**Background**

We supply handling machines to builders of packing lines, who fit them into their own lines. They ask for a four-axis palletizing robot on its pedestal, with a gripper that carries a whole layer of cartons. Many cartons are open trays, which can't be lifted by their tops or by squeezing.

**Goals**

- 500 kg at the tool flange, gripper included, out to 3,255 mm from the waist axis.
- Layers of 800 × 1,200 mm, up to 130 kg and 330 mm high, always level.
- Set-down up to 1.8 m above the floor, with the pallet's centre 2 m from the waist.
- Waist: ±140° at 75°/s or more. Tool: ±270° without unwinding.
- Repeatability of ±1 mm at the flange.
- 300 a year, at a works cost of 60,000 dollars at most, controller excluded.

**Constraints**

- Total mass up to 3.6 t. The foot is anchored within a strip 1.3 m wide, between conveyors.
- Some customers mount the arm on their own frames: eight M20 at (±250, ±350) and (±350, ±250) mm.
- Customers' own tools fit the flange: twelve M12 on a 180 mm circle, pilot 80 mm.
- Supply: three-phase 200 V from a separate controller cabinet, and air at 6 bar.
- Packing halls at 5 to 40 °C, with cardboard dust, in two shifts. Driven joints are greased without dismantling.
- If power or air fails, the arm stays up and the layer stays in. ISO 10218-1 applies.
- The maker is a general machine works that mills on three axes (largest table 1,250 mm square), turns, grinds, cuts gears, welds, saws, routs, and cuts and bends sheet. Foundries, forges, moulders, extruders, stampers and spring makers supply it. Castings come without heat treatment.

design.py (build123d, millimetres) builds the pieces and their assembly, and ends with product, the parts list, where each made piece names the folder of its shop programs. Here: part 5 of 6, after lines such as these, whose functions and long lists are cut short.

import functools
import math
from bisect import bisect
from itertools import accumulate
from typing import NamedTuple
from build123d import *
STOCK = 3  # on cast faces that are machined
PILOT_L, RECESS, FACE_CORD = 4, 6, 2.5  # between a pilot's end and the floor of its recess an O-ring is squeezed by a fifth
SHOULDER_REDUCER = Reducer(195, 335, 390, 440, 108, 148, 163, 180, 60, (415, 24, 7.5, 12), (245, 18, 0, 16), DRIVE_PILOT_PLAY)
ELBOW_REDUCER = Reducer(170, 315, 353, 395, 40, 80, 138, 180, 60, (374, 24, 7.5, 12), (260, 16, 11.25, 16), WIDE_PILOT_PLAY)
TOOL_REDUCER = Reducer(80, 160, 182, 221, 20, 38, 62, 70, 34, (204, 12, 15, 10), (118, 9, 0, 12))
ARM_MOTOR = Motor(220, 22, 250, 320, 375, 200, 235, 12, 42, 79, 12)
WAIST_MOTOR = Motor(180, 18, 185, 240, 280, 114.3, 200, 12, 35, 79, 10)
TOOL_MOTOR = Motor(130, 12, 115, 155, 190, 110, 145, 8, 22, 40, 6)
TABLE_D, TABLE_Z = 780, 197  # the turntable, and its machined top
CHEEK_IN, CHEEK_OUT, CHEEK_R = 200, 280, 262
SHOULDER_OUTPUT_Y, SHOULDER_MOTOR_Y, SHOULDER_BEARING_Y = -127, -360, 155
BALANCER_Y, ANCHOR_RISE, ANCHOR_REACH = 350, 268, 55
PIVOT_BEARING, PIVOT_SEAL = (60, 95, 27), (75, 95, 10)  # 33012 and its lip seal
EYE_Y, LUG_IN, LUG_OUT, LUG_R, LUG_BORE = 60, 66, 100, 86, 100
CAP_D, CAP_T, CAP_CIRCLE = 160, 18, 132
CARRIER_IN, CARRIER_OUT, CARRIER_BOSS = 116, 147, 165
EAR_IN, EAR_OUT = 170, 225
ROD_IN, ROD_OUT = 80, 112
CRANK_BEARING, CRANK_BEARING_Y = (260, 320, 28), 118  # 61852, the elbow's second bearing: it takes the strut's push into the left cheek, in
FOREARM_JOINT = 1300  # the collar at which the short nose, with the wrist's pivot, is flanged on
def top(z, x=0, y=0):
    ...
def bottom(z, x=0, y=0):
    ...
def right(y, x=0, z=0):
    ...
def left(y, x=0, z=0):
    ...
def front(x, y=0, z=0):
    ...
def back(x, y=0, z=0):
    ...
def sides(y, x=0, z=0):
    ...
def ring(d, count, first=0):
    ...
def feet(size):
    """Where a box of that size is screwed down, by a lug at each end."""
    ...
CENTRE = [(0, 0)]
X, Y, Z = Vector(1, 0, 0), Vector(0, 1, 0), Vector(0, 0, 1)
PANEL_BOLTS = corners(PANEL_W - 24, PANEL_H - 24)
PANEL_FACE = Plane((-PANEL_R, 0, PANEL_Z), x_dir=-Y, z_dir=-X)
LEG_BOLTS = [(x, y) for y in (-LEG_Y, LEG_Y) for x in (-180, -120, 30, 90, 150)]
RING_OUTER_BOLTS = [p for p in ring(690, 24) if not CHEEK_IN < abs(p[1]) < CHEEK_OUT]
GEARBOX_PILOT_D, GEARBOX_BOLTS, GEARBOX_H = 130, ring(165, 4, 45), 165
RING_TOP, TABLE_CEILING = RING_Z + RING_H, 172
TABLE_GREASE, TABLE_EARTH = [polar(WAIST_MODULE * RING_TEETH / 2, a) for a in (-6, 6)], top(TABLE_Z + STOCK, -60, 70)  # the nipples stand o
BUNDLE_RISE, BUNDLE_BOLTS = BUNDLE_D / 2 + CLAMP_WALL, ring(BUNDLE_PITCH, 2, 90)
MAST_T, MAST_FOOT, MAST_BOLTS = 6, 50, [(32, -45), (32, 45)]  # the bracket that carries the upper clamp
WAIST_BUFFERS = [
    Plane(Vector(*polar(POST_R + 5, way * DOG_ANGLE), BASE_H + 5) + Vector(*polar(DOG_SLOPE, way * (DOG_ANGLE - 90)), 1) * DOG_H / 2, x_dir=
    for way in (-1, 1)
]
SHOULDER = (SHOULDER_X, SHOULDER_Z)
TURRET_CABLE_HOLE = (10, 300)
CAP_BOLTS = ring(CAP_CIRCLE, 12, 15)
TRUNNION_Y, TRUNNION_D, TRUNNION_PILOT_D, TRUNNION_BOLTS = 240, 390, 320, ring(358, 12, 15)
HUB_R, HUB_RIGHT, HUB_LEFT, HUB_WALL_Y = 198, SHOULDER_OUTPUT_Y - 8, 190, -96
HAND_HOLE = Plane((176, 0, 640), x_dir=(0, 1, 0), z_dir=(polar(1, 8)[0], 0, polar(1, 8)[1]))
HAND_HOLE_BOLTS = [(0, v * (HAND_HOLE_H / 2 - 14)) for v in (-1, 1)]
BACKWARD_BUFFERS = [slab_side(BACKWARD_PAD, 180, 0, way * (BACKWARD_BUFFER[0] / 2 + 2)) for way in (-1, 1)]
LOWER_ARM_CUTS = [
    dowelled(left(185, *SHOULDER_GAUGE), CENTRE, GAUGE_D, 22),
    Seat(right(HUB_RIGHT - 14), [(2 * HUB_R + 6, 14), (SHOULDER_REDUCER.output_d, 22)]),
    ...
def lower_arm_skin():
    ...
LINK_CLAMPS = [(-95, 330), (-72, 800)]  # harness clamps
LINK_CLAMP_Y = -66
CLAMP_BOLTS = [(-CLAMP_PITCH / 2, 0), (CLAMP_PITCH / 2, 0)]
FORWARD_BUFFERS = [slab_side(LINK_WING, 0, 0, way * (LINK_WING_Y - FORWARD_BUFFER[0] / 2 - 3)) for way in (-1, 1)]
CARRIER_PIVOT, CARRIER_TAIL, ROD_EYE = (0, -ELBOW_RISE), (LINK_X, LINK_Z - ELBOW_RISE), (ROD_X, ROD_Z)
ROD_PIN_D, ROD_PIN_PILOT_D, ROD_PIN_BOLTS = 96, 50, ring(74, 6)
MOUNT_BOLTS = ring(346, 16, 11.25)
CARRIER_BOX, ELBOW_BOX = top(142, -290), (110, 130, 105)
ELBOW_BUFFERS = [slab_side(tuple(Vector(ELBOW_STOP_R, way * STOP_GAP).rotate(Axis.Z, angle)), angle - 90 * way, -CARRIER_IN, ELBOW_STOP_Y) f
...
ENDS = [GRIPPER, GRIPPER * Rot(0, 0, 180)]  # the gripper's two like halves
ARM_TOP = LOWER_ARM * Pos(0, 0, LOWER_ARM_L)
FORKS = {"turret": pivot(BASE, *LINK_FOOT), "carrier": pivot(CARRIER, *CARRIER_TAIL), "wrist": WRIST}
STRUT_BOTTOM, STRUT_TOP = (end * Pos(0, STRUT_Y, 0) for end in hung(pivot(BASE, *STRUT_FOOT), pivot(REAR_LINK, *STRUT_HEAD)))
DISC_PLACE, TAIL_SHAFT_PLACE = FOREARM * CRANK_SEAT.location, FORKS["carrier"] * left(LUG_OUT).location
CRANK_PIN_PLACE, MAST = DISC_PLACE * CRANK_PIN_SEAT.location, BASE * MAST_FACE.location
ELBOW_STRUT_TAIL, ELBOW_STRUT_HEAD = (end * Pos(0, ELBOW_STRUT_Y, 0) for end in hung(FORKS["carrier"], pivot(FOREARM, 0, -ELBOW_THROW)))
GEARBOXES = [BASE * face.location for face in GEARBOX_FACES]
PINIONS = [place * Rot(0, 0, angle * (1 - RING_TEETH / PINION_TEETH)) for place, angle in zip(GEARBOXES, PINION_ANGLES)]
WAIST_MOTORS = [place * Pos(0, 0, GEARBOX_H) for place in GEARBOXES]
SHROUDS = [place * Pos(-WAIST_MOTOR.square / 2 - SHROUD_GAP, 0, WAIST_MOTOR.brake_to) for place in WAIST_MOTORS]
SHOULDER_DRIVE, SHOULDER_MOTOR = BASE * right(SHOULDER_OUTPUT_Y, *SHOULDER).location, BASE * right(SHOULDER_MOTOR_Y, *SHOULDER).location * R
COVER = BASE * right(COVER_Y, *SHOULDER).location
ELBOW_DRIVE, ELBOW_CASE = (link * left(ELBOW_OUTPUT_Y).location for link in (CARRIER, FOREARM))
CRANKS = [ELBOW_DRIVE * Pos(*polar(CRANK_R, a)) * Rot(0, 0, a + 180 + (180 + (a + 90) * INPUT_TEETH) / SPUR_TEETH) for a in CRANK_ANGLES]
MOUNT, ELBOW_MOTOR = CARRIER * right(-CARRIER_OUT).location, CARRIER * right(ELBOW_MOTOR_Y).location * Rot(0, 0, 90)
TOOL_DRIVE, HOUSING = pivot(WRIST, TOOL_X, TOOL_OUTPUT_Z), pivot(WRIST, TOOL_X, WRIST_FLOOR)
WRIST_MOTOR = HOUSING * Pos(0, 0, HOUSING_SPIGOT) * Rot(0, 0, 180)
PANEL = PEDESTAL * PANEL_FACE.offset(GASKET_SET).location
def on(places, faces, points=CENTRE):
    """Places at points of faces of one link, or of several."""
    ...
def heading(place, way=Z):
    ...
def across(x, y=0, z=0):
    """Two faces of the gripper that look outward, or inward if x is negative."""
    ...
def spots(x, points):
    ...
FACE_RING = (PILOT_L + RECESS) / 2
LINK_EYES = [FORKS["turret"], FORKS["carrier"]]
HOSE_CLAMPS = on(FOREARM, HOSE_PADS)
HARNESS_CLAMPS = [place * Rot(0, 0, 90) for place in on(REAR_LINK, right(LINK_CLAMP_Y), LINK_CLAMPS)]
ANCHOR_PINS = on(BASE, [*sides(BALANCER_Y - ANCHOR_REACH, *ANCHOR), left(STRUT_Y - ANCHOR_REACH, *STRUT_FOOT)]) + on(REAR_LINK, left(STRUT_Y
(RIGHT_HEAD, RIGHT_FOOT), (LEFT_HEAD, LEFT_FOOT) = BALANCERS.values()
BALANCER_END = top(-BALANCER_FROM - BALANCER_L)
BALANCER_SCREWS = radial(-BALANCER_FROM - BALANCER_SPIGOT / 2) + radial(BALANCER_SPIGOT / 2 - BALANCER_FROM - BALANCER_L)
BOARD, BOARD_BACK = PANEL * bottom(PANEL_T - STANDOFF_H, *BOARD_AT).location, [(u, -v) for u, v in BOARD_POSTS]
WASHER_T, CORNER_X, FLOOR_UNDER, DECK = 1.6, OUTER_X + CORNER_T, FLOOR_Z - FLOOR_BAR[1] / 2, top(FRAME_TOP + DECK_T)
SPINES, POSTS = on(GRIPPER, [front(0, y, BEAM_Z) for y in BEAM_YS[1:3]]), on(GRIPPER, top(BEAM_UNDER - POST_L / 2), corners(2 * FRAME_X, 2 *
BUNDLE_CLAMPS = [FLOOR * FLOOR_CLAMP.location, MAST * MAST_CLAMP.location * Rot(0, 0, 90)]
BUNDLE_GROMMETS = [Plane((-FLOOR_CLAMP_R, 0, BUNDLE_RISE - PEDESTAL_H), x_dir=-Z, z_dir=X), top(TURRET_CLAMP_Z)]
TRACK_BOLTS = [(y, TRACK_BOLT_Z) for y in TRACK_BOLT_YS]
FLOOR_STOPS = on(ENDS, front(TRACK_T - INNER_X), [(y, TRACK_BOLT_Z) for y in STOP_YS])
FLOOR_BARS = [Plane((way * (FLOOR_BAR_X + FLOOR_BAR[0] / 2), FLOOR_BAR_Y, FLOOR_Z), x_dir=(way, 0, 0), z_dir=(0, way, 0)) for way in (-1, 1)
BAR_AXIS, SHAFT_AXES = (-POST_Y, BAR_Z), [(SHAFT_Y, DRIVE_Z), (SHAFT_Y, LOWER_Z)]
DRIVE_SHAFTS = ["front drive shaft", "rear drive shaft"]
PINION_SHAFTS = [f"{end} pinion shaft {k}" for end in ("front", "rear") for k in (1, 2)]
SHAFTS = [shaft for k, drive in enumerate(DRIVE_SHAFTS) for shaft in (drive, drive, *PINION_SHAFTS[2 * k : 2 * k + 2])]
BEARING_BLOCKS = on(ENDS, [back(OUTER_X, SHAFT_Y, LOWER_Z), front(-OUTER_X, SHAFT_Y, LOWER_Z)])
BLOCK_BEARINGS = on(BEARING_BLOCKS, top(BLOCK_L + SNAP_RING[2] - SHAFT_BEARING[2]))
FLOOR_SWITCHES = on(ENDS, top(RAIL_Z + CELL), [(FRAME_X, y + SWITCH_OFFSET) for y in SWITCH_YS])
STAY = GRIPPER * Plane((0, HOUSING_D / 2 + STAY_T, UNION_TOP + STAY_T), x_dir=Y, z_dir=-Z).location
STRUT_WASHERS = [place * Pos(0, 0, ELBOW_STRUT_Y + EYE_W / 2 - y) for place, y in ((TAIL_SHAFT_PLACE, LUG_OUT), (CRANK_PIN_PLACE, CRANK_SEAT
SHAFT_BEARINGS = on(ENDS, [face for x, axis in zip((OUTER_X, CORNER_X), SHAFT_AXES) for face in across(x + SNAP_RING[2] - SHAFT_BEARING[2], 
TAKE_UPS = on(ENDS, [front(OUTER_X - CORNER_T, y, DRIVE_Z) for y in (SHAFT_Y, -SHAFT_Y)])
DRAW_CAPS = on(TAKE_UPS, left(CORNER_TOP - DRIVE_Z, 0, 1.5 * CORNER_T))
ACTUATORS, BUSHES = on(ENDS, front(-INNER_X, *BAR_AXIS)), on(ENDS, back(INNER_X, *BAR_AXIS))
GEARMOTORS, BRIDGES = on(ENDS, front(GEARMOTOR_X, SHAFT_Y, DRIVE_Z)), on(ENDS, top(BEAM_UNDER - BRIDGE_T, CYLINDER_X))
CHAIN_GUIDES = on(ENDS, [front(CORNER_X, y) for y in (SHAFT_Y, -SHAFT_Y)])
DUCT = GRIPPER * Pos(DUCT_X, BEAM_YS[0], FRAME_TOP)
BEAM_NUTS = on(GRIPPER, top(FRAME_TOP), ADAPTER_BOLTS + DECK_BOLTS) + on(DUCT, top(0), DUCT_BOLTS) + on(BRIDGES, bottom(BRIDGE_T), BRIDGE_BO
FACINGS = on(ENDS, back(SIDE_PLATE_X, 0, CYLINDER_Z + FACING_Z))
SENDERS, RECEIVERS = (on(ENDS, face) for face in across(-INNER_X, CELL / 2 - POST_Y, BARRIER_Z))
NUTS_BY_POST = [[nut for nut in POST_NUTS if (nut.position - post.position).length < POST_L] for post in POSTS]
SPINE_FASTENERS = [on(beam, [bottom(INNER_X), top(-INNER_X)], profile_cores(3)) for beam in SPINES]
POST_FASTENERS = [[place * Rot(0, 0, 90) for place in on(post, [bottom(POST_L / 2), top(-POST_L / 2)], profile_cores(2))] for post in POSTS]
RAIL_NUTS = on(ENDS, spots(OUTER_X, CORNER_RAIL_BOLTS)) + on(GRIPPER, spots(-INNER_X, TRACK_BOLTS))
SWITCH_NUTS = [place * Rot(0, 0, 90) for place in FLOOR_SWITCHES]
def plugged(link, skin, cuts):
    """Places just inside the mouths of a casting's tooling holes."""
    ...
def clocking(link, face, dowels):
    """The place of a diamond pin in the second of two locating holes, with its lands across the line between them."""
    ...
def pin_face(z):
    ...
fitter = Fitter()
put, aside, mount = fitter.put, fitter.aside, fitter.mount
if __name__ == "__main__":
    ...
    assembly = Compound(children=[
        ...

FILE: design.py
        *put("Grease nipple", "turret", on(BASE, top(TABLE_Z + STOCK), TABLE_GREASE), 20),  # Grease nipple
        *put("Cable bracket", "turret", MAST, Z * 40),  # Cable bracket
        *put("Screw M8x20", "turret", on(MAST, bottom(0), MAST_BOLTS)),  # Screw M8x20
        *put("Bundle clamp", "turret", BUNDLE_CLAMPS[1]),  # Bundle clamp
        *put("Bundle grommet", "turret", on(BASE, BUNDLE_GROMMETS[1]), join=("Bundle clamp", "press")),  # Bundle grommet
        *put("Screw M6x120", "turret", on(BUNDLE_CLAMPS[1], top(2 * BUNDLE_RISE), BUNDLE_BOLTS), 125),  # Screw M6x120
        *put("Turret", "turret", BASE, 150),  # Turret
        *put("Screw M20x55", "turret", on(BASE, bottom(TABLE_CEILING + 1), LEG_BOLTS), 130),  # Screw M20x55
        *put("Leg grommet", "turret", on(BASE, right(-CHEEK_OUT, *TURRET_CABLE_HOLE)), join=("Turret", "press")),  # Leg grommet
        *mount("turret", Z * 150),  # and put on
        *put("Screw M12x55", "turret", on(BASE, top(TABLE_Z - 6), RING_OUTER_BOLTS), 70, singly=True),  # Screw M12x55
        *put("Tube seal", "base", on(BASE, top(TABLE_Z)), [Z * 50, X * -420], join=("Cable tube", "press")),  # Tube seal
        *aside(),  # the waist gearboxes, built aside
        *put("Waist gearbox case", "turret", GEARBOXES[0]),  # Waist gearbox case
        *put("Waist gearbox output", "waist pinion 1", PINIONS[0], beside=True),  # Waist gearbox output
        *put("Waist gearbox input", "waist rotor 1", GEARBOXES[0], beside=True),  # Waist gearbox input
        *put("Waist pinion", "waist pinion 1", on(PINIONS[0], bottom(PINION_H - PINION_DROP)), 80),  # Waist pinion
        *put("Large washer M16", "waist pinion 1", on(PINIONS[0], bottom(-PINION_DROP))),  # Large washer M16
        *put("Screw M16x35", "waist pinion 1", on(PINIONS[0], bottom(-PINION_DROP - 6))),  # Screw M16x35
        *mount("waist gearbox 1", Z * 150, X * -300),  # and put on
        *aside(),  # the second, built aside
        *put("Waist gearbox case", "turret", GEARBOXES[1]),  # Waist gearbox case
        *put("Waist gearbox output", "waist pinion 2", PINIONS[1], beside=True),  # Waist gearbox output
        *put("Waist gearbox input", "waist rotor 2", GEARBOXES[1], beside=True),  # Waist gearbox input
        *put("Waist pinion", "waist pinion 2", on(PINIONS[1], bottom(PINION_H - PINION_DROP)), 80),  # Waist pinion
        *put("Large washer M16", "waist pinion 2", on(PINIONS[1], bottom(-PINION_DROP))),  # Large washer M16
        *put("Screw M16x35", "waist pinion 2", on(PINIONS[1], bottom(-PINION_DROP - 6))),  # Screw M16x35
        *mount("waist gearbox 2", Z * 150, X * -300),  # and put on
        *put("Screw M10x35", "turret", on(GEARBOXES, top(GEARBOX_FLANGE_T), GEARBOX_BOLTS), 200),  # Screw M10x35
        *put("Waist motor stator", "turret", WAIST_MOTORS, [Z * 82, X * -300]),  # Waist motor stator
        *put("Waist motor rotor", ["waist rotor 1", "waist rotor 2"], WAIST_MOTORS, beside=True),  # Waist motor rotor
        *put("Waist motor brake", "turret", WAIST_MOTORS, beside=True),  # Waist motor brake
        *put("Waist motor encoder", "turret", WAIST_MOTORS, beside=True),  # Waist motor encoder
        *put("Screw M12x40", "turret", on(WAIST_MOTORS, top(WAIST_MOTOR.flange_t), motor_bolts(WAIST_MOTOR)), [Z * 270, X * -300]),  # Screw M12x40
        *aside(),  # a fan, built aside
        *put("Fan shroud", "turret", SHROUDS[0]),  # Fan shroud
        *put("Fan", "turret", on(SHROUDS[0], back(-SHROUD_T, 0, SHROUD_FAN_Z))),  # Fan
        *put("Screw M4x10", "turret", on(SHROUDS[0], front(0, 0, SHROUD_FAN_Z), FAN_BOLTS), 20),  # Screw M4x10
        *mount("fan 1", X * -120),  # and put on
        *aside(),  # a fan, built aside
        *put("Fan shroud", "turret", SHROUDS[1]),  # Fan shroud
        *put("Fan", "turret", on(SHROUDS[1], back(-SHROUD_T, 0, SHROUD_FAN_Z))),  # Fan
        *put("Screw M4x10", "turret", on(SHROUDS[1], front(0, 0, SHROUD_FAN_Z), FAN_BOLTS), 20),  # Screw M4x10
        *mount("fan 2", X * -120),  # and put on
        *put("Screw M6x12", "turret", on(SHROUDS, top(SHROUD_T), SHROUD_BOLTS)),  # Screw M6x12
        # Shoulder
        *aside(),  # the lower arm, built aside
        *put("Lower arm", "lower arm", LOWER_ARM),  # Lower arm
        *put("Hole plug", "lower arm", plugged(LOWER_ARM, lower_arm_skin(), LOWER_ARM_CUTS), 20, join=("Lower arm", "press")),  # Hole plug
        *put("Shoulder bearing outer ring", "lower arm", on(LOWER_ARM, left(SHOULDER_BEARING_Y)), 60, join=("Lower arm", "press")),  # Shoulder bearing outer ring
        *put("Shoulder bearing inner ring", "turret", on(LOWER_ARM, left(SHOULDER_BEARING_Y)), beside=True),  # Shoulder bearing inner ring
        *put("Hand hole gasket", "lower arm", on(LOWER_ARM, HAND_HOLE)),  # Hand hole gasket
        *put("Hand hole cover", "lower arm", on(LOWER_ARM, HAND_HOLE.offset(GASKET_SET))),  # Hand hole cover
        *put("Button screw M6x16", "lower arm", on(LOWER_ARM, HAND_HOLE.offset(GASKET_SET + LID_T), HAND_HOLE_BOLTS)),  # Button screw M6x16
        *put("Backward buffer", "lower arm", on(LOWER_ARM, BACKWARD_BUFFERS)),  # Backward buffer
        *mount("lower arm", heading(LOWER_ARM) * 600),  # and put on
        *aside(),  # its reducer, built aside
        *put("Shoulder reducer case", "turret", SHOULDER_DRIVE),  # Shoulder reducer case
        *put("Shoulder reducer carrier", "lower arm", on(LOWER_ARM, right(SHOULDER_OUTPUT_Y)), beside=True),  # Shoulder reducer carrier
        *put("Shoulder bore cap", "lower arm", on(LOWER_ARM, right(SHOULDER_OUTPUT_Y - RECESS)), -30, join=("Shoulder reducer carrier", "press")),  # Shoulder bore cap
        *mount("shoulder reducer", Y * -200),  # and put on
        *put("Screw M16x60", "lower arm", on(LOWER_ARM, left(HUB_WALL_Y + 3), ring(*SHOULDER_REDUCER.output_bolts[:3])), 460),  # Screw M16x60
        *put("Shoulder O-ring", "turret", on(SHOULDER_DRIVE, top(SHOULDER_REDUCER.flange_to + 5)), 70),  # Shoulder O-ring
        *put("Shoulder cover", "turret", COVER, 80),  # Shoulder cover
        *put("Screw M12x90", "turret", on(COVER, top(COVER_RIM - 4), ring(*SHOULDER_REDUCER.case_bolts[:3])), 110),  # Screw M12x90
        *put("Grease nipple", "turret", on(COVER, top(COVER_RIM), COVER_GREASE)[0], 20),  # Grease nipple
        *put("Drain plug", "turret", on(COVER, top(COVER_RIM), COVER_GREASE)[1], 20),  # Drain plug
        *put("Arm motor O-ring", "turret", on(SHOULDER_MOTOR, top(-FACE_RING)), 20),  # Arm motor O-ring
        *aside(),  # its motor, built aside
        *put("Arm motor stator", "turret", SHOULDER_MOTOR, 40),  # Arm motor stator
        *put("Arm motor rotor", "shoulder rotor", SHOULDER_MOTOR, beside=True),  # Arm motor rotor
        *put("Arm motor brake", "turret", SHOULDER_MOTOR, beside=True),  # Arm motor brake
        *put("Arm motor encoder", "turret", SHOULDER_MOTOR, beside=True),  # Arm motor encoder
        *put("Shoulder input gear", "shoulder rotor", SHOULDER_MOTOR, -90),  # Shoulder input gear
        *put("Screw M8x25", "shoulder rotor", on(SHOULDER_MOTOR, bottom(-ARM_MOTOR.shaft_l - INPUT_FLOOR)), 170),  # Screw M8x25
        *mount("shoulder motor", Y * -130),  # and put on
        *put("Screw M12x40", "turret", on(SHOULDER_MOTOR, top(ARM_MOTOR.flange_t), motor_bolts(ARM_MOTOR)), 50),  # Screw M12x40
        *put("Shoulder trunnion", "turret", on(BASE, left(TRUNNION_Y, *SHOULDER)), 150),  # Shoulder trunnion
        *put("Screw M12x40", "turret", on(BASE, left(TRUNNION_Y + CAP_T, *SHOULDER), TRUNNION_BOLTS), 70),  # Screw M12x40
        # Rear link and elbow carrier
        *aside(),  # the rear link, built aside
        *put("Rear link", "rear link", REAR_LINK),  # Rear link
        *put("Forward buffer", "rear link", on(REAR_LINK, FORWARD_BUFFERS)),  # Forward buffer
        *put("Pivot spacer", ["turret", "carrier"], on(LINK_EYES, left(PIVOT_BEARING[2] - BEARING_Y)), 100),  # Pivot spacer
        *put("Pivot bearing outer ring", "rear link", on(LINK_EYES, sides(BEARING_Y - PIVOT_BEARING[2])), 60, join=("Rear link", "press")),  # Pivot bearing outer ring
        *put("Pivot bearing inner ring", ["turret", "carrier"], on(LINK_EYES, sides(BEARING_Y - PIVOT_BEARING[2])), beside=True),  # Pivot bearing inner ring
        *put("Pivot seal", "rear link", on(LINK_EYES, sides(BEARING_Y + 1)), join=("Rear link", "press")),  # Pivot seal
        *mount("rear link", Z * 300),  # and put on
        *put("Pivot shaft", "turret", on(FORKS["turret"], right(-LUG_OUT)), 200),  # Pivot shaft
        *put("Pivot shim", "turret", on(FORKS["turret"], left(BEARING_Y)), 70),  # Pivot shim
        *put("Pivot cap", "turret", on(FORKS["turret"], left(LUG_OUT)), 70),  # Pivot cap
        *put("Screw M20x50", "turret", on(FORKS["turret"], left(LUG_OUT + 3)), 80),  # Screw M20x50
        *put("Screw M10x30", "turret", on(FORKS["turret"], sides(LUG_OUT + CAP_T - CAP_HOLES.sink_depth), CAP_BOLTS)),  # Screw M10x30
        *aside(),  # the carrier, built aside
        *put("Elbow carrier", "carrier", CARRIER),  # Elbow carrier
        *put("Pivot bearing outer ring", "carrier", on(ARM_TOP, sides(ELBOW_BEARING_Y - PIVOT_BEARING[2])), 60, join=("Elbow carrier", "press")),  # Pivot bearing outer ring
        *put("Pivot bearing inner ring", "lower arm", on(ARM_TOP, sides(ELBOW_BEARING_Y - PIVOT_BEARING[2])), beside=True),  # Pivot bearing inner ring
        *put("Pivot seal", "carrier", on(ARM_TOP, sides(ELBOW_BEARING_Y + 1)), join=("Elbow carrier", "press")),  # Pivot seal
        *put("Elbow junction box", "carrier", on(CARRIER, CARRIER_BOX)),  # Elbow junction box
        *put("Screw M5x12", "carrier", on(CARRIER, CARRIER_BOX.offset(LUG_T), feet(ELBOW_BOX))),  # Screw M5x12
        *aside(),  # the upper rod, built aside
        *put("Upper rod", "upper rod", UPPER_ROD),  # Upper rod
        *put("Eye bearing outer ring", "upper rod", on([CARRIER, WRIST], right(ROD_IN + EYE_W, *ROD_EYE)), 60, join=("Upper rod", "press")),  # Eye bearing outer ring
        *put("Eye bearing inner ring", ["carrier", "wrist"], on([CARRIER, WRIST], right(ROD_IN + EYE_W, *ROD_EYE)), beside=True),  # Eye bearing inner ring
        *mount("upper rod", X * 200),  # and put on
        *put("Rod pin", "carrier", on(CARRIER, left(CARRIER_OUT, *ROD_EYE)), 80),  # Rod pin
        *put("Screw M8x30", "carrier", on(CARRIER, left(CARRIER_OUT + ROD_PIN_T, *ROD_EYE), ROD_PIN_BOLTS)),  # Screw M8x30
        *put("End washer", "carrier", on(CARRIER, right(ROD_IN, *ROD_EYE)), 20),  # End washer
        *put("Countersunk screw M6x16", "carrier", on(CARRIER, right(ROD_IN - END_WASHER_T, *ROD_EYE), END_BOLTS), 25),  # Countersunk screw M6x16
        # Elbow
        *aside(),  # the forearm, built aside
        *put("Forearm root", "forearm", FOREARM),  # Forearm root
        *put("Hole plug", "forearm", plugged(FOREARM, forearm_root_skin(), FOREARM_ROOT_CUTS), 20, join=("Forearm root", "press")),  # Hole plug
        *put("Inlet grommet", "forearm", on(FOREARM, FOREARM_INLET), join=("Forearm root", "press")),  # Inlet grommet
        *put("Elbow stop pin", "forearm", on(FOREARM, right(STOP_HEAD_Y, *ELBOW_STOP)), 160, join=("Forearm root", "press")),  # Elbow stop pin
        *put("Dowel 10x20", "forearm", on(FOREARM, front(FOREARM_JOINT - 10), FOREARM_DOWELS[:1]), join=("Forearm root", "press")),  # Dowel 10x20
        *put("Diamond pin 10x20", "forearm", clocking(FOREARM, front(FOREARM_JOINT - 10), FOREARM_DOWELS), join=("Forearm root", "press")),  # Diamond pin 10x20
        *put("Forearm nose", "forearm", FOREARM, heading(FOREARM, X) * 50),  # Forearm nose
        *put("Screw M16x50", "forearm", on(FOREARM, front(FOREARM_JOINT + NOSE_FLANGE_T), FOREARM_BOLTS), 350),  # Screw M16x50
        *put("Outlet grommet", "forearm", on(FOREARM, right(-50, *FOREARM_OUTLET)), join=("Forearm nose", "press")),  # Outlet grommet
        *put("Pivot spacer", "wrist", on(WRIST, left(PIVOT_BEARING[2] - BEARING_Y)), 100),  # Pivot spacer
        *put("Pivot bearing outer ring", "forearm", on(WRIST, sides(BEARING_Y - PIVOT_BEARING[2])), 60, join=("Forearm nose", "press")),  # Pivot bearing outer ring
        *put("Pivot bearing inner ring", "wrist", on(WRIST, sides(BEARING_Y - PIVOT_BEARING[2])), beside=True),  # Pivot bearing inner ring
        *put("Pivot seal", "forearm", on(WRIST, sides(BEARING_Y + 1)), join=("Forearm nose", "press")),  # Pivot seal
        *aside(),  # its reducer, built aside

        *put("Elbow reducer case", "forearm", ELBOW_CASE),  # Elbow reducer case
        *put("Elbow reducer carrier", "carrier", ELBOW_DRIVE, beside=True),  # Elbow reducer carrier
        *put("Elbow crankshaft", ["elbow crank 1", "elbow crank 2", "elbow crank 3"], CRANKS, beside=True),  # Elbow crankshaft
        *put("Elbow O-ring", "forearm", on(ELBOW_CASE, top(ELBOW_REDUCER.flange_to + 5)), 100),  # Elbow O-ring
        *mount("elbow reducer", Y * -200),  # and put on
        *put("Screw M12x60", "forearm", on(ELBOW_CASE, bottom(ELBOW_REDUCER.flange_from), ring(*ELBOW_REDUCER.case_bolts[:3])), 120),  # Screw M12x60
        *put("Grease nipple", "forearm", on(FOREARM, FOREARM_GREASE), 20),  # Grease nipple
        *put("Hose clamp", "forearm", HOSE_CLAMPS),  # Hose clamp
        *put("Screw M6x70", "forearm", on(HOSE_CLAMPS, top(HOSE_D + 12), HOSE_BOLTS), 80),  # Screw M6x70
        *mount("forearm", X * 160, heading(FOREARM, X) * 1800),  # and put on
        *put("Elbow mount O-ring", "carrier", on(ELBOW_DRIVE, top(FACE_RING)), -70),  # Elbow mount O-ring
        *aside(),  # the motor mount, built aside
        *put("Elbow motor mount", "carrier", MOUNT),  # Elbow motor mount
        *put("Taper plug", "carrier", on(MOUNT, MOUNT_CROSS_WAY.offset(-2)), 20),  # Taper plug
        *put("Drain plug", "carrier", on(MOUNT, MOUNT_DRAIN), 20),  # Drain plug
        *mount("elbow motor mount", Y * -70),  # and put on
        *put("Screw M12x35", "carrier", on(MOUNT, top(MOUNT_TOP - 9), MOUNT_BOLTS), 50),  # Screw M12x35
        *put("Screw M16x60", "carrier", on(MOUNT, top(MOUNT_TOP - 17), ring(*ELBOW_REDUCER.output_bolts[:3])), 90),  # Screw M16x60
        *put("Arm motor O-ring", "carrier", on(ELBOW_MOTOR, top(-FACE_RING)), 20),  # Arm motor O-ring
        *aside(),  # its motor, built aside
        *put("Arm motor stator", "carrier", ELBOW_MOTOR, 40),  # Arm motor stator
        *put("Arm motor rotor", "elbow rotor", ELBOW_MOTOR, beside=True),  # Arm motor rotor
        *put("Arm motor brake", "carrier", ELBOW_MOTOR, beside=True),  # Arm motor brake
        *put("Arm motor encoder", "carrier", ELBOW_MOTOR, beside=True),  # Arm motor encoder
        *put("Elbow input gear", "elbow rotor", ELBOW_MOTOR, -90),  # Elbow input gear
        *put("Screw M8x25", "elbow rotor", on(ELBOW_MOTOR, bottom(-ARM_MOTOR.shaft_l - INPUT_FLOOR)), 170),  # Screw M8x25
        *mount("elbow motor", Y * -260),  # and put on
        *put("Screw M12x40", "carrier", on(ELBOW_MOTOR, top(ARM_MOTOR.flange_t), motor_bolts(ARM_MOTOR)), 50),  # Screw M12x40
        *aside(),  # the crank, built aside
        *put("Crank disc", "forearm", DISC_PLACE),  # Crank disc
        *put("Crank dowel", "forearm", on(DISC_PLACE, top(-CRANK_DOWEL_L / 2), CRANK_DOWELS), -40, join=("Crank disc", "press")),  # Crank dowel
        *put("Crank pin", "forearm", CRANK_PIN_PLACE),  # Crank pin
        *put("Screw M20x45", "forearm", on(CRANK_PIN_PLACE, bottom(-DISC_T)), 60),  # Screw M20x45
        *put("Elbow bearing inner ring", "forearm", on(FOREARM, left(CRANK_BEARING_Y)), -70, join=("Crank disc", "press")),  # Elbow bearing inner ring
        *put("Elbow bearing outer ring", "carrier", on(FOREARM, left(CRANK_BEARING_Y)), beside=True),  # Elbow bearing outer ring
        *mount("crank", Y * 80),  # and put on
        *put("Screw M10x45", "forearm", on(DISC_PLACE, top(DISC_T - DISC_HOLES.sink_depth), CRANK_BOLTS), 80),  # Screw M10x45
        *put("Elbow buffer", "carrier", on(CARRIER, ELBOW_BUFFERS), 20),  # Elbow buffer
        *mount("carrier", Z * 300),  # and put on
        *put("Pivot shim", "lower arm", on(ARM_TOP, sides(ELBOW_BEARING_Y)), 90),  # Pivot shim
        *put("Elbow trunnion", "lower arm", on(ARM_TOP, sides(EAR_OUT)), 120),  # Elbow trunnion
        *put("Screw M10x35", "lower arm", on(ARM_TOP, sides(EAR_OUT + CAP_T), CAP_BOLTS)),  # Screw M10x35
        *put("Tail shaft", "carrier", TAIL_SHAFT_PLACE, 200),  # Tail shaft
        *put("Pivot shim", "carrier", on(FORKS["carrier"], right(-BEARING_Y)), 70),  # Pivot shim
        *put("Pivot cap", "carrier", on(FORKS["carrier"], right(-LUG_OUT)), 70),  # Pivot cap
        *put("Screw M20x50", "carrier", on(FORKS["carrier"], right(-LUG_OUT - 3)), 80),  # Screw M20x50
        *put("Screw M10x30", "carrier", on(FORKS["carrier"], right(CAP_HOLES.sink_depth - LUG_OUT - CAP_T), CAP_BOLTS)),  # Screw M10x30
        *put("Screw M10x35", "carrier", on(TAIL_SHAFT_PLACE, top(CAP_T), CAP_BOLTS)),  # Screw M10x35
        # Wrist
        *put("Wrist body", "wrist", WRIST, heading(FOREARM, X) * 300),  # Wrist body
        *put("Pivot shaft", "wrist", on(FORKS["wrist"], right(-LUG_OUT)), 200),  # Pivot shaft
        *put("Pivot shim", "wrist", on(FORKS["wrist"], left(BEARING_Y)), 70),  # Pivot shim
        *put("Pivot cap", "wrist", on(FORKS["wrist"], left(LUG_OUT)), 70),  # Pivot cap
        *put("Screw M20x50", "wrist", on(FORKS["wrist"], left(LUG_OUT + 3)), 80),  # Screw M20x50
        *put("Screw M10x40", "wrist", on(FORKS["wrist"], sides(LUG_OUT + CAP_T - CAP_HOLES.sink_depth), CAP_BOLTS)),  # Screw M10x40
        *put("Rod pin", "wrist", on(WRIST, left(CARRIER_OUT, *ROD_EYE)), 80),  # Rod pin
        *put("Screw M8x35", "wrist", on(WRIST, left(CARRIER_OUT + ROD_PIN_T, *ROD_EYE), ROD_PIN_BOLTS)),  # Screw M8x35
        *put("End washer", "wrist", on(WRIST, right(ROD_IN, *ROD_EYE)), 20),  # End washer
        *put("Countersunk screw M6x16", "wrist", on(WRIST, right(ROD_IN - END_WASHER_T, *ROD_EYE), END_BOLTS), 25),  # Countersunk screw M6x16
        *aside(),  # the wrist drive, built aside
        *put("Wrist drive housing", "wrist", HOUSING),  # Wrist drive housing
        *put("Tool motor O-ring", "wrist", on(WRIST_MOTOR, top(-FACE_RING)), 20),  # Tool motor O-ring
        *aside(),  # its motor, built aside
        *put("Tool motor stator", "wrist", WRIST_MOTOR, 40),  # Tool motor stator
        *put("Tool motor rotor", "tool rotor", WRIST_MOTOR, beside=True),  # Tool motor rotor
        *put("Tool motor brake", "wrist", WRIST_MOTOR, beside=True),  # Tool motor brake
        *put("Tool motor encoder", "wrist", WRIST_MOTOR, beside=True),  # Tool motor encoder
        *put("Tool input gear", "tool rotor", WRIST_MOTOR, -90),  # Tool input gear
        *put("Screw M8x25", "tool rotor", on(WRIST_MOTOR, bottom(-TOOL_MOTOR.shaft_l - INPUT_FLOOR)), 170),  # Screw M8x25
        *mount("tool motor", Z * 80),  # and put on
        *put("Screw M8x25", "wrist", on(WRIST_MOTOR, top(TOOL_MOTOR.flange_t), motor_bolts(TOOL_MOTOR))),  # Screw M8x25
        *put("Grease nipple", "wrist", on(HOUSING, HOUSING_GREASE)[0], 20),  # Grease nipple
        *put("Drain plug", "wrist", on(HOUSING, HOUSING_GREASE)[1], 20),  # Drain plug
        *mount("wrist drive", Z * -250),  # and put on
        *put("Wrist grommet", "wrist", on(WRIST, right(-105, *WRIST_WINDOW)), join=("Wrist body", "press")),  # Wrist grommet
        *aside(),  # its reducer, built aside
        *put("Tool reducer case", "wrist", TOOL_DRIVE),  # Tool reducer case
        *put("Tool reducer carrier", "gripper", TOOL_DRIVE, beside=True),  # Tool reducer carrier
        *put("Tool bore cap", "gripper", on(TOOL_DRIVE, top(RECESS)), -30, join=("Tool reducer carrier", "press")),  # Tool bore cap
        *put("Tool O-ring", "wrist", on(TOOL_DRIVE, top(TOOL_REDUCER.flange_to + 5)), 60),  # Tool O-ring
        *mount("tool reducer", Z * -80),  # and put on
        *put("Screw M10x120", "wrist", on(TOOL_DRIVE, bottom(TOOL_REDUCER.flange_from), ring(*TOOL_REDUCER.case_bolts[:3])), 130),  # Screw M10x120
        *put("Diamond pin 10x20", "gripper", clocking(TOOL_DRIVE, bottom(10), CENTRE + OUTPUT_DOWEL), join=("Tool reducer carrier", "press")),  # Diamond pin 10x20
        *put("Tool flange", "gripper", GRIPPER, -40),  # Tool flange
        *put("Diamond pin 10x20", "gripper", clocking(GRIPPER, bottom(10), CENTRE + TOOL_DOWEL), join=("Tool flange", "press")),  # Diamond pin 10x20
        *put("Screw M12x35", "gripper", on(GRIPPER, bottom(13), ring(*TOOL_REDUCER.output_bolts[:3])), 60),  # Screw M12x35
        # Balancers and gas struts
        *put("Anchor pin", ["turret", "turret", "turret", "rear link"], ANCHOR_PINS),  # Anchor pin
        *aside(),  # the right balancer, built aside
        *put("Balancer cover", "right balancer", on(RIGHT_HEAD, BALANCER_END)),  # Balancer cover
        *put("Guide bush", "right balancer", on(RIGHT_HEAD, BALANCER_END.offset(-15)), -50, join=("Balancer cover", "press")),  # Guide bush
        *put("Balancer rod", "right balancer rod", on(RIGHT_FOOT, top(ROD_END_NECK)), 250),  # Balancer rod
        *put("Balancer spring", "right balancer", on(RIGHT_HEAD, BALANCER_END.offset(BALANCER_SPIGOT)), 600),  # Balancer spring
        *put("Inner spring", "right balancer", on(RIGHT_HEAD, BALANCER_END.offset(INNER_SEAT)), 600),  # Inner spring
        *put("Spring plate", "right balancer rod", on(RIGHT_HEAD, top(-PISTON_DROP))),  # Spring plate
        *put("Screw M20x55", "right balancer rod", on(RIGHT_HEAD, top(PISTON_T - PISTON_DROP)), 70),  # Screw M20x55
        *put("Balancer tube", "right balancer", on(RIGHT_HEAD, BALANCER_END), 700),  # Balancer tube
        *put("Balancer head", "right balancer", RIGHT_HEAD, 60),  # Balancer head
        *put("Button screw M10x20", "right balancer", on(RIGHT_HEAD, BALANCER_SCREWS)),  # Button screw M10x20
        *put("Eye bearing outer ring", "right balancer", on(RIGHT_HEAD, right(EYE_W / 2)), 120, join=("Balancer head", "press")),  # Eye bearing outer ring
        *put("Eye bearing inner ring", "lower arm", on(RIGHT_HEAD, right(EYE_W / 2)), beside=True),  # Eye bearing inner ring
        *aside(),  # its rod end, built aside
        *put("Rod end", "right balancer rod", RIGHT_FOOT),  # Rod end
        *put("Rod end ball", "turret", on(RIGHT_FOOT, left(0)), beside=True),  # Rod end ball
        *put("Lock nut", "right balancer rod", on(RIGHT_FOOT, top(ROD_END_NECK - 12)), 60),  # Lock nut
        *mount("right rod end", heading(RIGHT_FOOT) * -50),  # and put on
        *mount("right balancer", Y * -200),  # and put on
        *aside(),  # the left balancer, built aside
        *put("Balancer cover", "left balancer", on(LEFT_HEAD, BALANCER_END)),  # Balancer cover
        *put("Guide bush", "left balancer", on(LEFT_HEAD, BALANCER_END.offset(-15)), -50, join=("Balancer cover", "press")),  # Guide bush
        *put("Balancer rod", "left balancer rod", on(LEFT_FOOT, top(ROD_END_NECK)), 250),  # Balancer rod
        *put("Balancer spring", "left balancer", on(LEFT_HEAD, BALANCER_END.offset(BALANCER_SPIGOT)), 600),  # Balancer spring
        *put("Inner spring", "left balancer", on(LEFT_HEAD, BALANCER_END.offset(INNER_SEAT)), 600),  # Inner spring
        *put("Spring plate", "left balancer rod", on(LEFT_HEAD, top(-PISTON_DROP))),  # Spring plate
        *put("Screw M20x55", "left balancer rod", on(LEFT_HEAD, top(PISTON_T - PISTON_DROP)), 70),  # Screw M20x55
        *put("Balancer tube", "left balancer", on(LEFT_HEAD, BALANCER_END), 700),  # Balancer tube
        *put("Balancer head", "left balancer", LEFT_HEAD, 60),  # Balancer head
        *put("Button screw M10x20", "left balancer", on(LEFT_HEAD, BALANCER_SCREWS)),  # Button screw M10x20
        *put("Eye bearing outer ring", "left balancer", on(LEFT_HEAD, right(EYE_W / 2)), 120, join=("Balancer head", "press")),  # Eye bearing outer ring
        *put("Eye bearing inner ring", "lower arm", on(LEFT_HEAD, right(EYE_W / 2)), beside=True),  # Eye bearing inner ring
        *aside(),  # its rod end, built aside
        *put("Rod end", "left balancer rod", LEFT_FOOT),  # Rod end
        *put("Rod end ball", "turret", on(LEFT_FOOT, left(0)), beside=True),  # Rod end ball
        *put("Lock nut", "left balancer rod", on(LEFT_FOOT, top(ROD_END_NECK - 12)), 60),  # Lock nut
        *mount("left rod end", heading(LEFT_FOOT) * -50),  # and put on
        *mount("left balancer", Y * 200),  # and put on
        *put("End washer", "lower arm", on(ARM_TOP, sides(BALANCER_Y + EYE_W / 2)), 90),  # End washer
        *put("Countersunk screw M6x16", "lower arm", on(ARM_TOP, sides(BALANCER_Y + EYE_W / 2 + END_WASHER_T), END_BOLTS), 90),  # Countersunk screw M6x16
        *put("Head cap", ["right balancer", "left balancer"], on([RIGHT_HEAD, LEFT_HEAD], right(10 - HEAD_FLAT)), join=("Balancer head", "press")),  # Head cap
        *put("Strut barrel", "strut", STRUT_BOTTOM, Y * 22),  # Strut barrel
        *put("Strut rod", "strut rod", STRUT_TOP, beside=True),  # Strut rod
        *put("Strut bellows", "strut rod", STRUT_TOP, beside=True),  # Strut bellows
        *put("Strut ball", ["rear link", "turret"], on([STRUT_TOP, STRUT_BOTTOM], left(0)), beside=True),  # Strut ball
        *put("Large washer M10", ["turret", "turret", "turret", "rear link"], on(ANCHOR_PINS, top(ANCHOR_TIP)), 20),  # Large washer M10
        *put("Screw M10x20", ["turret", "turret", "turret", "rear link"], on(ANCHOR_PINS, top(ANCHOR_TIP + 4)), 30),  # Screw M10x20
        *put("Elbow strut barrel", "elbow strut", ELBOW_STRUT_TAIL, Y * 40),  # Elbow strut barrel
        *put("Elbow strut rod", "elbow strut rod", ELBOW_STRUT_HEAD, beside=True),  # Elbow strut rod
        *put("Elbow strut ball", ["carrier", "forearm"], on([ELBOW_STRUT_TAIL, ELBOW_STRUT_HEAD], left(0)), beside=True),  # Elbow strut ball
        *put("End washer", ["carrier", "forearm"], STRUT_WASHERS, 20),  # End washer
        *put("Countersunk screw M6x16", ["carrier", "forearm"], on(STRUT_WASHERS, top(END_WASHER_T), END_BOLTS), 25),  # Countersunk screw M6x16
        # The waist's buffers, and harness clamps
        *put("Waist buffer", "turret", on(BASE, WAIST_BUFFERS), 18),  # Waist buffer
        *put("Harness clamp", "rear link", HARNESS_CLAMPS),  # Harness clamp
        *put("Screw M6x60", "rear link", on(REAR_LINK, [right(LINK_CLAMP_Y - HARNESS_D - 12, *p) for p in LINK_CLAMPS], CLAMP_BOLTS), 70),  # Screw M6x60
        # Connector panel
        *aside(),  # the panel, built aside
        *put("Connector panel", "base", PANEL),  # Connector panel
        *put("Standoff", "base", on(PANEL, bottom(PANEL_T), BOARD_BACK), -20, join=("Connector panel", "press")),  # Standoff
        *put("Battery board", "base", BOARD),  # Battery board
        *put("Screw M3x6", "base", on(BOARD, top(BOARD_T), BOARD_HOLES)),  # Screw M3x6
        *put("Panel socket", "base", on(PANEL, top(PANEL_T), SOCKETS[:2])),  # Panel socket
        *put("Signal socket", "base", on(PANEL, top(PANEL_T), SOCKETS[2:])),  # Signal socket
        *put("Screw M4x10", "base", on(PANEL, top(PANEL_T + SOCKET_T), SOCKET_SCREWS)),  # Screw M4x10
        *put("Air bulkhead", "base", on(PANEL, top(PANEL_T), AIR_PORTS)),  # Air bulkhead
        *put("Bulkhead nut", "base", on(PANEL, top(-6), AIR_PORTS), -30),  # Bulkhead nut
        *put("Lock washer", "base", on(PANEL, bottom(0, *EARTH_STUD))),  # Lock washer
        *put("Earth lug", "base", on(PANEL, bottom(-1, *EARTH_STUD))),  # Earth lug
        *put("Screw M6x8", "base", on(PANEL, bottom(-2, *EARTH_STUD))),  # Screw M6x8
        *put("Panel gasket", "base", on(PEDESTAL, PANEL_FACE), -60),  # Panel gasket
        *mount("connector panel", X * -100),  # and put on
        *put("Screw M6x16", "base", on(PANEL, top(PANEL_T), PANEL_BOLTS)),  # Screw M6x16
        # Gripper frame
        *aside(),  # the gripper, built aside
        *put("Side beam", "gripper", on(GRIPPER, right(0, -FRAME_X, BEAM_Z))),  # Side beam
        *aside(),  # a spine beam, built aside
        *put("Cross beam", "gripper", SPINES[0]),  # Cross beam
        *put("Slot fastener", "gripper", SPINE_FASTENERS[0], -20),  # Slot fastener
        *put("Button screw M8x25", "gripper", on(SPINE_FASTENERS[0], FASTENER_BACK)),  # Button screw M8x25
        *mount("spine beam 1", Y * -700),  # and put on
        *aside(),  # a spine beam, built aside
        *put("Cross beam", "gripper", SPINES[1]),  # Cross beam
        *put("Slot fastener", "gripper", SPINE_FASTENERS[1], -20),  # Slot fastener
        *put("Button screw M8x25", "gripper", on(SPINE_FASTENERS[1], FASTENER_BACK)),  # Button screw M8x25
        *mount("spine beam 2", Y * 700),  # and put on
        *put("Cross beam", "gripper", on(GRIPPER, [front(0, y, BEAM_Z) for y in BEAM_YS[::3]])),  # Cross beam
        *put("Slot nut", "gripper", BEAM_NUTS, X * 1600),  # Slot nut
        *put("Side beam", "gripper", on(GRIPPER, right(0, FRAME_X, BEAM_Z)), Y * 1500),  # Side beam
        *aside(),  # a post, built aside
        *put("Post", "gripper", POSTS[0]),  # Post
        *put("Slot nut", "gripper", NUTS_BY_POST[0], Z * -520),  # Slot nut
        *put("Slot fastener", "gripper", POST_FASTENERS[0], -20),  # Slot fastener
        *put("Button screw M8x25", "gripper", on(POST_FASTENERS[0], FASTENER_BACK)),  # Button screw M8x25
        *mount("post 1", Y * 260),  # and put on
        *aside(),  # a post, built aside
        *put("Post", "gripper", POSTS[1]),  # Post
        *put("Slot nut", "gripper", NUTS_BY_POST[1], Z * -520),  # Slot nut
        *put("Slot fastener", "gripper", POST_FASTENERS[1], -20),  # Slot fastener
        *put("Button screw M8x25", "gripper", on(POST_FASTENERS[1], FASTENER_BACK)),  # Button screw M8x25
        *mount("post 2", Y * 260),  # and put on
        *put("Bottom rail", "gripper", on(ENDS, right(0, -FRAME_X, RAIL_Z)), Y * -1500),  # Bottom rail
        *put("Slot nut", "gripper", SWITCH_NUTS, Y * -1500),  # Slot nut
        *aside(),  # a post, built aside
        *put("Post", "gripper", POSTS[2]),  # Post
        *put("Slot nut", "gripper", NUTS_BY_POST[2], Z * -520),  # Slot nut
        *put("Slot fastener", "gripper", POST_FASTENERS[2], -20),  # Slot fastener
        *put("Button screw M8x25", "gripper", on(POST_FASTENERS[2], FASTENER_BACK)),  # Button screw M8x25
        *mount("post 3", Y * -260),  # and put on
        *aside(),  # a post, built aside
        *put("Post", "gripper", POSTS[3]),  # Post
        *put("Slot nut", "gripper", NUTS_BY_POST[3], Z * -520),  # Slot nut
        *put("Slot fastener", "gripper", POST_FASTENERS[3], -20),  # Slot fastener
        *put("Button screw M8x25", "gripper", on(POST_FASTENERS[3], FASTENER_BACK)),  # Button screw M8x25
        *mount("post 4", Y * -260),  # and put on
        *put("Slot nut", "gripper", RAIL_NUTS, Y * 1500),  # Slot nut
        *put("Floor track", "gripper", on(ENDS, right(0, -INNER_X, FLOOR_Z)), Z * -100),  # Floor track
        *put("Track sleeve", "gripper", on(GRIPPER, spots(-INNER_X, TRACK_BOLTS))),  # Track sleeve
        *put("Large washer M8", "gripper", on(GRIPPER, spots(TRACK_T - INNER_X, TRACK_BOLTS[:2]))),  # Large washer M8
        *put("Button screw M8x40", "gripper", on(GRIPPER, spots(TRACK_T + LARGE_WASHER_T - INNER_X, TRACK_BOLTS[:2])), 50),  # Button screw M8x40
        *put("Floor stop", "gripper", FLOOR_STOPS, Z * 40),  # Floor stop
        *put("Countersunk screw M8x45", "gripper", on(FLOOR_STOPS, top(STOP_SIZE[2]), STOP_BOLTS), 50),  # Countersunk screw M8x45
        # Side plates
        *aside(),  # the right side plate, built aside
        *put("Cylinder bridge", "gripper", BRIDGES[0]),  # Cylinder bridge
        *put("Side cylinder", "gripper", on(ENDS[0], top(CYLINDER_Z, CYLINDER_X)), -40),  # Side cylinder
        *put("Side cylinder yoke", "right plate", on(ENDS[0], top(CYLINDER_Z, CYLINDER_X)), beside=True),  # Side cylinder yoke
        *put("Screw M8x20", "gripper", on(BRIDGES[0], top(BRIDGE_T), CYLINDER_BOLTS)),  # Screw M8x20
        *put("Layer sensor", "gripper", on(BRIDGES[0], bottom(0, *SENSOR_AT))),  # Layer sensor
        *put("Side plate", "right plate", on(ENDS[0], front(SIDE_PLATE_X, 0, CYLINDER_Z))),  # Side plate
        *put("Screw M8x20", "right plate", on(ENDS[0], front(SIDE_PLATE_X + SIDE_PLATE_T, 0, CYLINDER_Z), YOKE_BOLTS)),  # Screw M8x20
        *put("Plate facing", "right plate", FACINGS[0]),  # Plate facing
        *put("Countersunk screw M6x20", "right plate", on(FACINGS[0], top(FACING[2]), FACING_BOLTS)),  # Countersunk screw M6x20
        *mount("right plate", Z * -100),  # and put on
        *aside(),  # the left side plate, built aside
        *put("Cylinder bridge", "gripper", BRIDGES[1]),  # Cylinder bridge
        *put("Side cylinder", "gripper", on(ENDS[1], top(CYLINDER_Z, CYLINDER_X)), -40),  # Side cylinder
        *put("Side cylinder yoke", "left plate", on(ENDS[1], top(CYLINDER_Z, CYLINDER_X)), beside=True),  # Side cylinder yoke
        *put("Screw M8x20", "gripper", on(BRIDGES[1], top(BRIDGE_T), CYLINDER_BOLTS)),  # Screw M8x20
        *put("Layer sensor", "gripper", on(BRIDGES[1], bottom(0, *SENSOR_AT))),  # Layer sensor
        *put("Side plate", "left plate", on(ENDS[1], front(SIDE_PLATE_X, 0, CYLINDER_Z))),  # Side plate
        *put("Screw M8x20", "left plate", on(ENDS[1], front(SIDE_PLATE_X + SIDE_PLATE_T, 0, CYLINDER_Z), YOKE_BOLTS)),  # Screw M8x20
        *put("Plate facing", "left plate", FACINGS[1]),  # Plate facing
        *put("Countersunk screw M6x20", "left plate", on(FACINGS[1], top(FACING[2]), FACING_BOLTS)),  # Countersunk screw M6x20
        *mount("left plate", Z * -100),  # and put on
        *put("Screw M8x20", "gripper", on(BRIDGES, bottom(0), BRIDGE_BOLTS)),  # Screw M8x20
        # Roller floors
        *aside(),  # the front floor, built aside
        *put("Floor bar", "front floor", on(ENDS[0], FLOOR_BARS[0])),  # Floor bar
        *put("Tie bar", "front floor", on(ENDS[0], [front(0, y, FLOOR_Z) for y in TIE_YS])),  # Tie bar
        *put("Roller", "front floor", on(ENDS[0], [front(0, y, FLOOR_Z) for y in ROLLER_YS])),  # Roller
        *put("Floor bar", "front floor", on(ENDS[0], FLOOR_BARS[1]), X * 40),  # Floor bar
        *put("Countersunk screw M8x70", "front floor", on(ENDS[0], spots(FLOOR_BAR_X + FLOOR_BAR[0], [(y, FLOOR_Z) for y in TIE_YS])), 80),  # Countersunk screw M8x70
        *put("Floor chain", "front floor", on(ENDS[0], top(FLOOR_UNDER + FLOOR_BAR[1]), ring(2 * FLOOR_CHAIN_X, 2))),  # Floor chain
        *put("Screw M6x30", "front floor", on(ENDS[0], [bottom(FLOOR_UNDER, 0, y) for y in CHAIN_BOLT_YS], ring(2 * FLOOR_CHAIN_X, 2))),  # Screw M6x30
        *mount("front floor", Y * -800),  # and put on
        *aside(),  # the rear floor, built aside
        *put("Floor bar", "rear floor", on(ENDS[1], FLOOR_BARS[0])),  # Floor bar
        *put("Tie bar", "rear floor", on(ENDS[1], [front(0, y, FLOOR_Z) for y in TIE_YS])),  # Tie bar
        *put("Roller", "rear floor", on(ENDS[1], [front(0, y, FLOOR_Z) for y in ROLLER_YS])),  # Roller
        *put("Floor bar", "rear floor", on(ENDS[1], FLOOR_BARS[1]), X * -40),  # Floor bar
        *put("Countersunk screw M8x70", "rear floor", on(ENDS[1], spots(FLOOR_BAR_X + FLOOR_BAR[0], [(y, FLOOR_Z) for y in TIE_YS])), 80),  # Countersunk screw M8x70
        *put("Floor chain", "rear floor", on(ENDS[1], top(FLOOR_UNDER + FLOOR_BAR[1]), ring(2 * FLOOR_CHAIN_X, 2))),  # Floor chain
        *put("Screw M6x30", "rear floor", on(ENDS[1], [bottom(FLOOR_UNDER, 0, y) for y in CHAIN_BOLT_YS], ring(2 * FLOOR_CHAIN_X, 2))),  # Screw M6x30
        *mount("rear floor", Y * 800),  # and put on
        *put("Dog pin", ["front floor", "rear floor"], on(ENDS, top(FLOOR_UNDER, 0, DOG_AT[1]), ring(2 * DOG_AT[0], 2)), -50, join=("Floor bar", "press")),  # Dog pin
        *put("Floor switch", "gripper", FLOOR_SWITCHES[:2], [20, Y * 60, X * 150], singly=True),  # Floor switch
        *put("Floor switch", "gripper", FLOOR_SWITCHES[2:], [20, Y * -60, X * -150], singly=True),  # Floor switch
        *put("Screw M8x16", "gripper", on(FLOOR_SWITCHES, top(LUG_T)), singly=True),  # Screw M8x16
        *put("Barrier sender", "gripper", SENDERS),  # Barrier sender
        *put("Barrier receiver", "gripper", RECEIVERS),  # Barrier receiver
        *put("Screw M8x16", "gripper", on(SENDERS + RECEIVERS, top(LUG_T), BARRIER_BOLTS)),  # Screw M8x16
        # Squaring bars
        *aside(),  # the front bar, built aside
        *put("Squaring shaft", "front bar", on(ENDS[0], front(BAR_SHAFT_X, *BAR_AXIS))),  # Squaring shaft
        *put("Squaring arm", "front bar", on(ENDS[0], front(-BAR_ARM_X, *BAR_AXIS)), -200, join=("Squaring shaft", "weld")),  # Squaring arm
        *put("Squaring bar", "front bar", on(ENDS[0], front(0, -POST_Y, BAR_Z - BAR_DROP)), join=("Squaring arm", "weld")),  # Squaring bar
        *put("Squaring arm", "front bar", on(ENDS[0], front(BAR_ARM_X - BAR_ARM_T, *BAR_AXIS)), 250, join=("Squaring shaft", "weld")),  # Squaring arm
        *put("Rotary actuator", "gripper", ACTUATORS[0], -70),  # Rotary actuator
        *put("Actuator hub", "front bar", ACTUATORS[0], beside=True),  # Actuator hub
        *put("Bar pin", "front bar", on(ENDS[0], right(BAR_HUB_D / 2 - POST_Y, BAR_PIN_X, BAR_Z)), 60, join=("Squaring shaft", "press")),  # Bar pin

        *put("Flange bush", "gripper", BUSHES[0], -50),  # Flange bush
        *mount("front bar", Y * -300),  # and put on
        *aside(),  # the rear bar, built aside
        *put("Squaring shaft", "rear bar", on(ENDS[1], front(BAR_SHAFT_X, *BAR_AXIS))),  # Squaring shaft
        *put("Squaring arm", "rear bar", on(ENDS[1], front(-BAR_ARM_X, *BAR_AXIS)), -200, join=("Squaring shaft", "weld")),  # Squaring arm
        *put("Squaring bar", "rear bar", on(ENDS[1], front(0, -POST_Y, BAR_Z - BAR_DROP)), join=("Squaring arm", "weld")),  # Squaring bar
        *put("Squaring arm", "rear bar", on(ENDS[1], front(BAR_ARM_X - BAR_ARM_T, *BAR_AXIS)), 250, join=("Squaring shaft", "weld")),  # Squaring arm
        *put("Rotary actuator", "gripper", ACTUATORS[1], -70),  # Rotary actuator
        *put("Actuator hub", "rear bar", ACTUATORS[1], beside=True),  # Actuator hub
        *put("Bar pin", "rear bar", on(ENDS[1], right(BAR_HUB_D / 2 - POST_Y, BAR_PIN_X, BAR_Z)), 60, join=("Squaring shaft", "press")),  # Bar pin
        *put("Flange bush", "gripper", BUSHES[1], -50),  # Flange bush
        *mount("rear bar", Y * 300),  # and put on
        *put("Screw M8x20", "gripper", on(ACTUATORS + BUSHES, top(POST_FLANGE_T), POST_BOLTS), 30),  # Screw M8x20
        # Floor drives
        *put("Corner plate", "gripper", on(ENDS, front(OUTER_X)), 80),  # Corner plate
        *put("Corner plate", "gripper", on(ENDS, front(-CORNER_X)), -80),  # Corner plate
        *put("Screw M8x75", "gripper", on(ENDS, spots(CORNER_X, CORNER_BEAM_BOLTS)), 85),  # Screw M8x75
        *put("Screw M8x25", "gripper", on(ENDS, spots(CORNER_X, CORNER_POST_BOLTS + CORNER_RAIL_BOLTS))),  # Screw M8x25
        *put("Bearing block", "gripper", BEARING_BLOCKS, 20, singly=True),  # Bearing block
        *put("Screw M6x30", "gripper", on(BEARING_BLOCKS, bottom(-CORNER_T), BLOCK_BOLTS)),  # Screw M6x30
        *put("Take-up plate", "gripper", TAKE_UPS, -40),  # Take-up plate
        *put("Large washer M8", "gripper", on(TAKE_UPS, bottom(0, 0, TAKE_UP_MIDDLE), TAKE_UP_SLOTS)),  # Large washer M8
        *put("Screw M8x35", "gripper", on(TAKE_UPS, bottom(-LARGE_WASHER_T, 0, TAKE_UP_MIDDLE), TAKE_UP_SLOTS)),  # Screw M8x35
        *put("Draw stud", "gripper", on(TAKE_UPS, DRAW_STUD_SEAT.offset(-DRAW_STUD_DEPTH))),  # Draw stud
        *put("Take-up cap", "gripper", DRAW_CAPS),  # Take-up cap
        *put("Screw M6x20", "gripper", on(DRAW_CAPS, top(DRAW_CAP_T), DRAW_CAP_BOLTS)),  # Screw M6x20
        *put("Washer M8", "gripper", on(DRAW_CAPS, top(DRAW_CAP_T, 0, CORNER_T))),  # Washer M8
        *put("Nut M8", "gripper", on(DRAW_CAPS, top(DRAW_CAP_T + WASHER_T, 0, CORNER_T))),  # Nut M8
        *put("Torque bracket", "gripper", ENDS, 200),  # Torque bracket
        *put("Large washer M8", "gripper", on(ENDS, right(-FRAME_Y - BRACKET_T), BRACKET_BOLTS)),  # Large washer M8
        *put("Screw M8x20", "gripper", on(ENDS, right(-FRAME_Y - BRACKET_T - LARGE_WASHER_T), BRACKET_BOLTS)),  # Screw M8x20
        *put("Gearmotor", "gripper", GEARMOTORS),  # Gearmotor
        *put("Gearmotor output", DRIVE_SHAFTS, GEARMOTORS, beside=True),  # Gearmotor output
        *put("Screw M8x20", "gripper", on(GEARMOTORS, bottom(-BRACKET_T), GEARMOTOR_BOLTS)),  # Screw M8x20
        *put("Drive shaft", DRIVE_SHAFTS, on(ENDS, front(0, SHAFT_Y, DRIVE_Z)), 1800),  # Drive shaft
        *put("Spring pin", DRIVE_SHAFTS, on(ENDS, pin_face(DRIVE_Z), [(GEARMOTOR_PIN_X, 0)]), -60, join=("Drive shaft", "press")),  # Spring pin
        *put("Shaft bearing outer ring", "gripper", SHAFT_BEARINGS, 70),  # Shaft bearing outer ring
        *put("Shaft bearing inner ring", SHAFTS, SHAFT_BEARINGS, beside=True),  # Shaft bearing inner ring
        *put("Shaft bearing outer ring", "gripper", BLOCK_BEARINGS, [20, Z * 80], join=("Bearing block", "press"), singly=True),  # Shaft bearing outer ring
        *put("Shaft bearing inner ring", PINION_SHAFTS, BLOCK_BEARINGS, beside=True, singly=True),  # Shaft bearing inner ring
        *put("Floor sprocket", PINION_SHAFTS, on(ENDS, across(FLOOR_CHAIN_X, SHAFT_Y, LOWER_Z)), Z * 50, singly=True),  # Floor sprocket
        *put("Pinion shaft", PINION_SHAFTS, on(ENDS, across(PINION_SHAFT_X, SHAFT_Y, LOWER_Z)), 130),  # Pinion shaft
        *put("Spring pin", PINION_SHAFTS, on(ENDS, pin_face(LOWER_Z), ring(2 * PINION_PIN_X, 2)), 60, join=("Pinion shaft", "press")),  # Spring pin
        *put("Sprocket spacer", DRIVE_SHAFTS, on(ENDS, across(OUTER_X + SNAP_RING[2], *SHAFT_AXES[0])), 60),  # Sprocket spacer
        *put("Sprocket", SHAFTS, on(ENDS, spots(CHAIN_X, SHAFT_AXES)), 50),  # Sprocket
        *put("Spring pin", DRIVE_SHAFTS, on(ENDS, pin_face(DRIVE_Z), ring(2 * SPROCKET_PIN_X, 2)), 60, join=("Drive shaft", "press")),  # Spring pin
        *put("Spring pin", PINION_SHAFTS, on(ENDS, pin_face(LOWER_Z), ring(2 * SPROCKET_PIN_X, 2)), 60, join=("Pinion shaft", "press")),  # Spring pin
        *put("Shaft plug", DRIVE_SHAFTS, on(ENDS, across(SHAFT_END - HOLE_PLUG_L, SHAFT_Y, DRIVE_Z)), 20, join=("Drive shaft", "press")),  # Shaft plug
        *put("Shaft plug", PINION_SHAFTS, on(ENDS, across(SHAFT_END - HOLE_PLUG_L, SHAFT_Y, LOWER_Z)), 20, join=("Pinion shaft", "press")),  # Shaft plug
        *put("Chain guide", "gripper", CHAIN_GUIDES, 60),  # Chain guide
        *put("Guide sleeve", "gripper", on(ENDS, spots(CORNER_X, GUIDE_BOLTS)), 60),  # Guide sleeve
        *put("Large washer M8", "gripper", on(ENDS, spots(CORNER_X + GUIDE_T, GUIDE_BOLTS))),  # Large washer M8
        *put("Screw M8x60", "gripper", on(ENDS, spots(CORNER_X + GUIDE_T + LARGE_WASHER_T, GUIDE_BOLTS)), 70),  # Screw M8x60
        *put("Chain", "gripper", on(ENDS, [front(x, SHAFT_Y) for x in (CHAIN_X, -CHAIN_X)]), in_place="opened"),  # Chain
        # Adapter and valves
        *aside(),  # the adapter, built aside
        *put("Adapter plate", "gripper", on(GRIPPER, top(FRAME_TOP))),  # Adapter plate
        *put("Dowel 10x20", "gripper", on(GRIPPER, top(SPOOL_FOOT - 10), SPOOL_DOWELS[:1]), join=("Adapter plate", "press")),  # Dowel 10x20
        *put("Diamond pin 10x20", "gripper", clocking(GRIPPER, top(SPOOL_FOOT - 10), SPOOL_DOWELS), join=("Adapter plate", "press")),  # Diamond pin 10x20
        *put("Adapter spool", "gripper", GRIPPER),  # Adapter spool
        *put("Washer M12", "gripper", on(GRIPPER, bottom(FRAME_TOP), SPOOL_BOLTS)),  # Washer M12
        *put("Screw M12x35", "gripper", on(GRIPPER, bottom(FRAME_TOP - 2.5), SPOOL_BOLTS)),  # Screw M12x35
        *mount("adapter", Z * 100),  # and put on
        *put("Large washer M8", "gripper", on(GRIPPER, top(SPOOL_FOOT), ADAPTER_BOLTS)),  # Large washer M8
        *put("Screw M8x30", "gripper", on(GRIPPER, top(SPOOL_FOOT + LARGE_WASHER_T), ADAPTER_BOLTS)),  # Screw M8x30
        *put("Union rotor", "gripper", GRIPPER, 150),  # Union rotor
        *put("Union stator", "wrist", GRIPPER, beside=True),  # Union stator
        *put("Screw M6x25", "gripper", on(GRIPPER, bottom(FRAME_TOP), UNION_BOLTS)),  # Screw M6x25
        *put("Valve deck", "gripper", on(GRIPPER, top(FRAME_TOP))),  # Valve deck
        *put("Screw M8x16", "gripper", on(GRIPPER, DECK, DECK_BOLTS)),  # Screw M8x16
        *put("Gripper junction box", "gripper", on(GRIPPER, DECK, GRIPPER_BOX[:1])),  # Gripper junction box
        *put("Valve terminal", "gripper", on(GRIPPER, DECK, VALVES[:1])),  # Valve terminal
        *put("Air regulator", "gripper", on(GRIPPER, DECK, REGULATOR[:1])),  # Air regulator
        *put("Dump valve", "gripper", on(GRIPPER, DECK, DUMP_VALVE[:1])),  # Dump valve
        *put("Screw M5x10", "gripper", on(GRIPPER, DECK.offset(LUG_T), DECK_SCREWS), singly=True),  # Screw M5x10
        *put("Cable duct", "gripper", DUCT),  # Cable duct
        *put("Screw M8x12", "gripper", on(DUCT, top(2), DUCT_BOLTS), 70),  # Screw M8x12
        *mount("gripper", Z * -300),  # and put on
        *put("Screw M12x35", "gripper", on(GRIPPER, bottom(-SPOOL_FLANGE_T), TOOL_BOLTS), 480),  # Screw M12x35
        *put("Union stay", "wrist", STAY, Y * 60),  # Union stay
        *put("Screw M6x16", "wrist", on(STAY, front(0), STAY_HOLES) + on(STAY, bottom(0), STAY_BOLTS), 25),  # Screw M6x16
    ])

    # Inner rings are tight on their journals, clamped on a spacer or preloaded by shims, and the shaft bearings tight in their seats, each against a shoulder or snap ring.
    # Beside a reducer's main bearings one ring floats: the shoulder's inner, the elbow's outer.
    # Outer rings in aluminium also get retaining compound, the cable tube's flange liquid gasket, and every screw thread locker.
    # Screws of reducers and slewing ring are class 12.9, those in the wrist body 8.8, the others 10.9.
    journals = ["Rod pin-1", "Rod pin-2", "Elbow trunnion-1", "Elbow trunnion-2"]
    fitter.joins += [[inner, journal, "press"] for inner, journal in zip(fitter.copies("Eye bearing inner ring"), journals)]
    seats = ["Take-up plate-1", "Take-up plate-4", "Corner plate-1", "Corner plate-3", "Take-up plate-3", "Take-up plate-2", "Corner plate-2", "Corner plate-4"]
    fitter.joins += [[outer, seat, "press"] for outer, seat in zip(fitter.copies("Shaft bearing outer ring"), seats)]
    fitter.joins += [[f"Squaring arm-{2 * k}", f"Squaring bar-{k}", "weld"] for k in (1, 2)]

    floor_turn, floor_ends = math.degrees(FLOOR_TRAVEL / FLOOR_SPROCKET_R), [-FLOOR_OVERRUN, FLOOR_TRAVEL + FLOOR_OVERRUN]
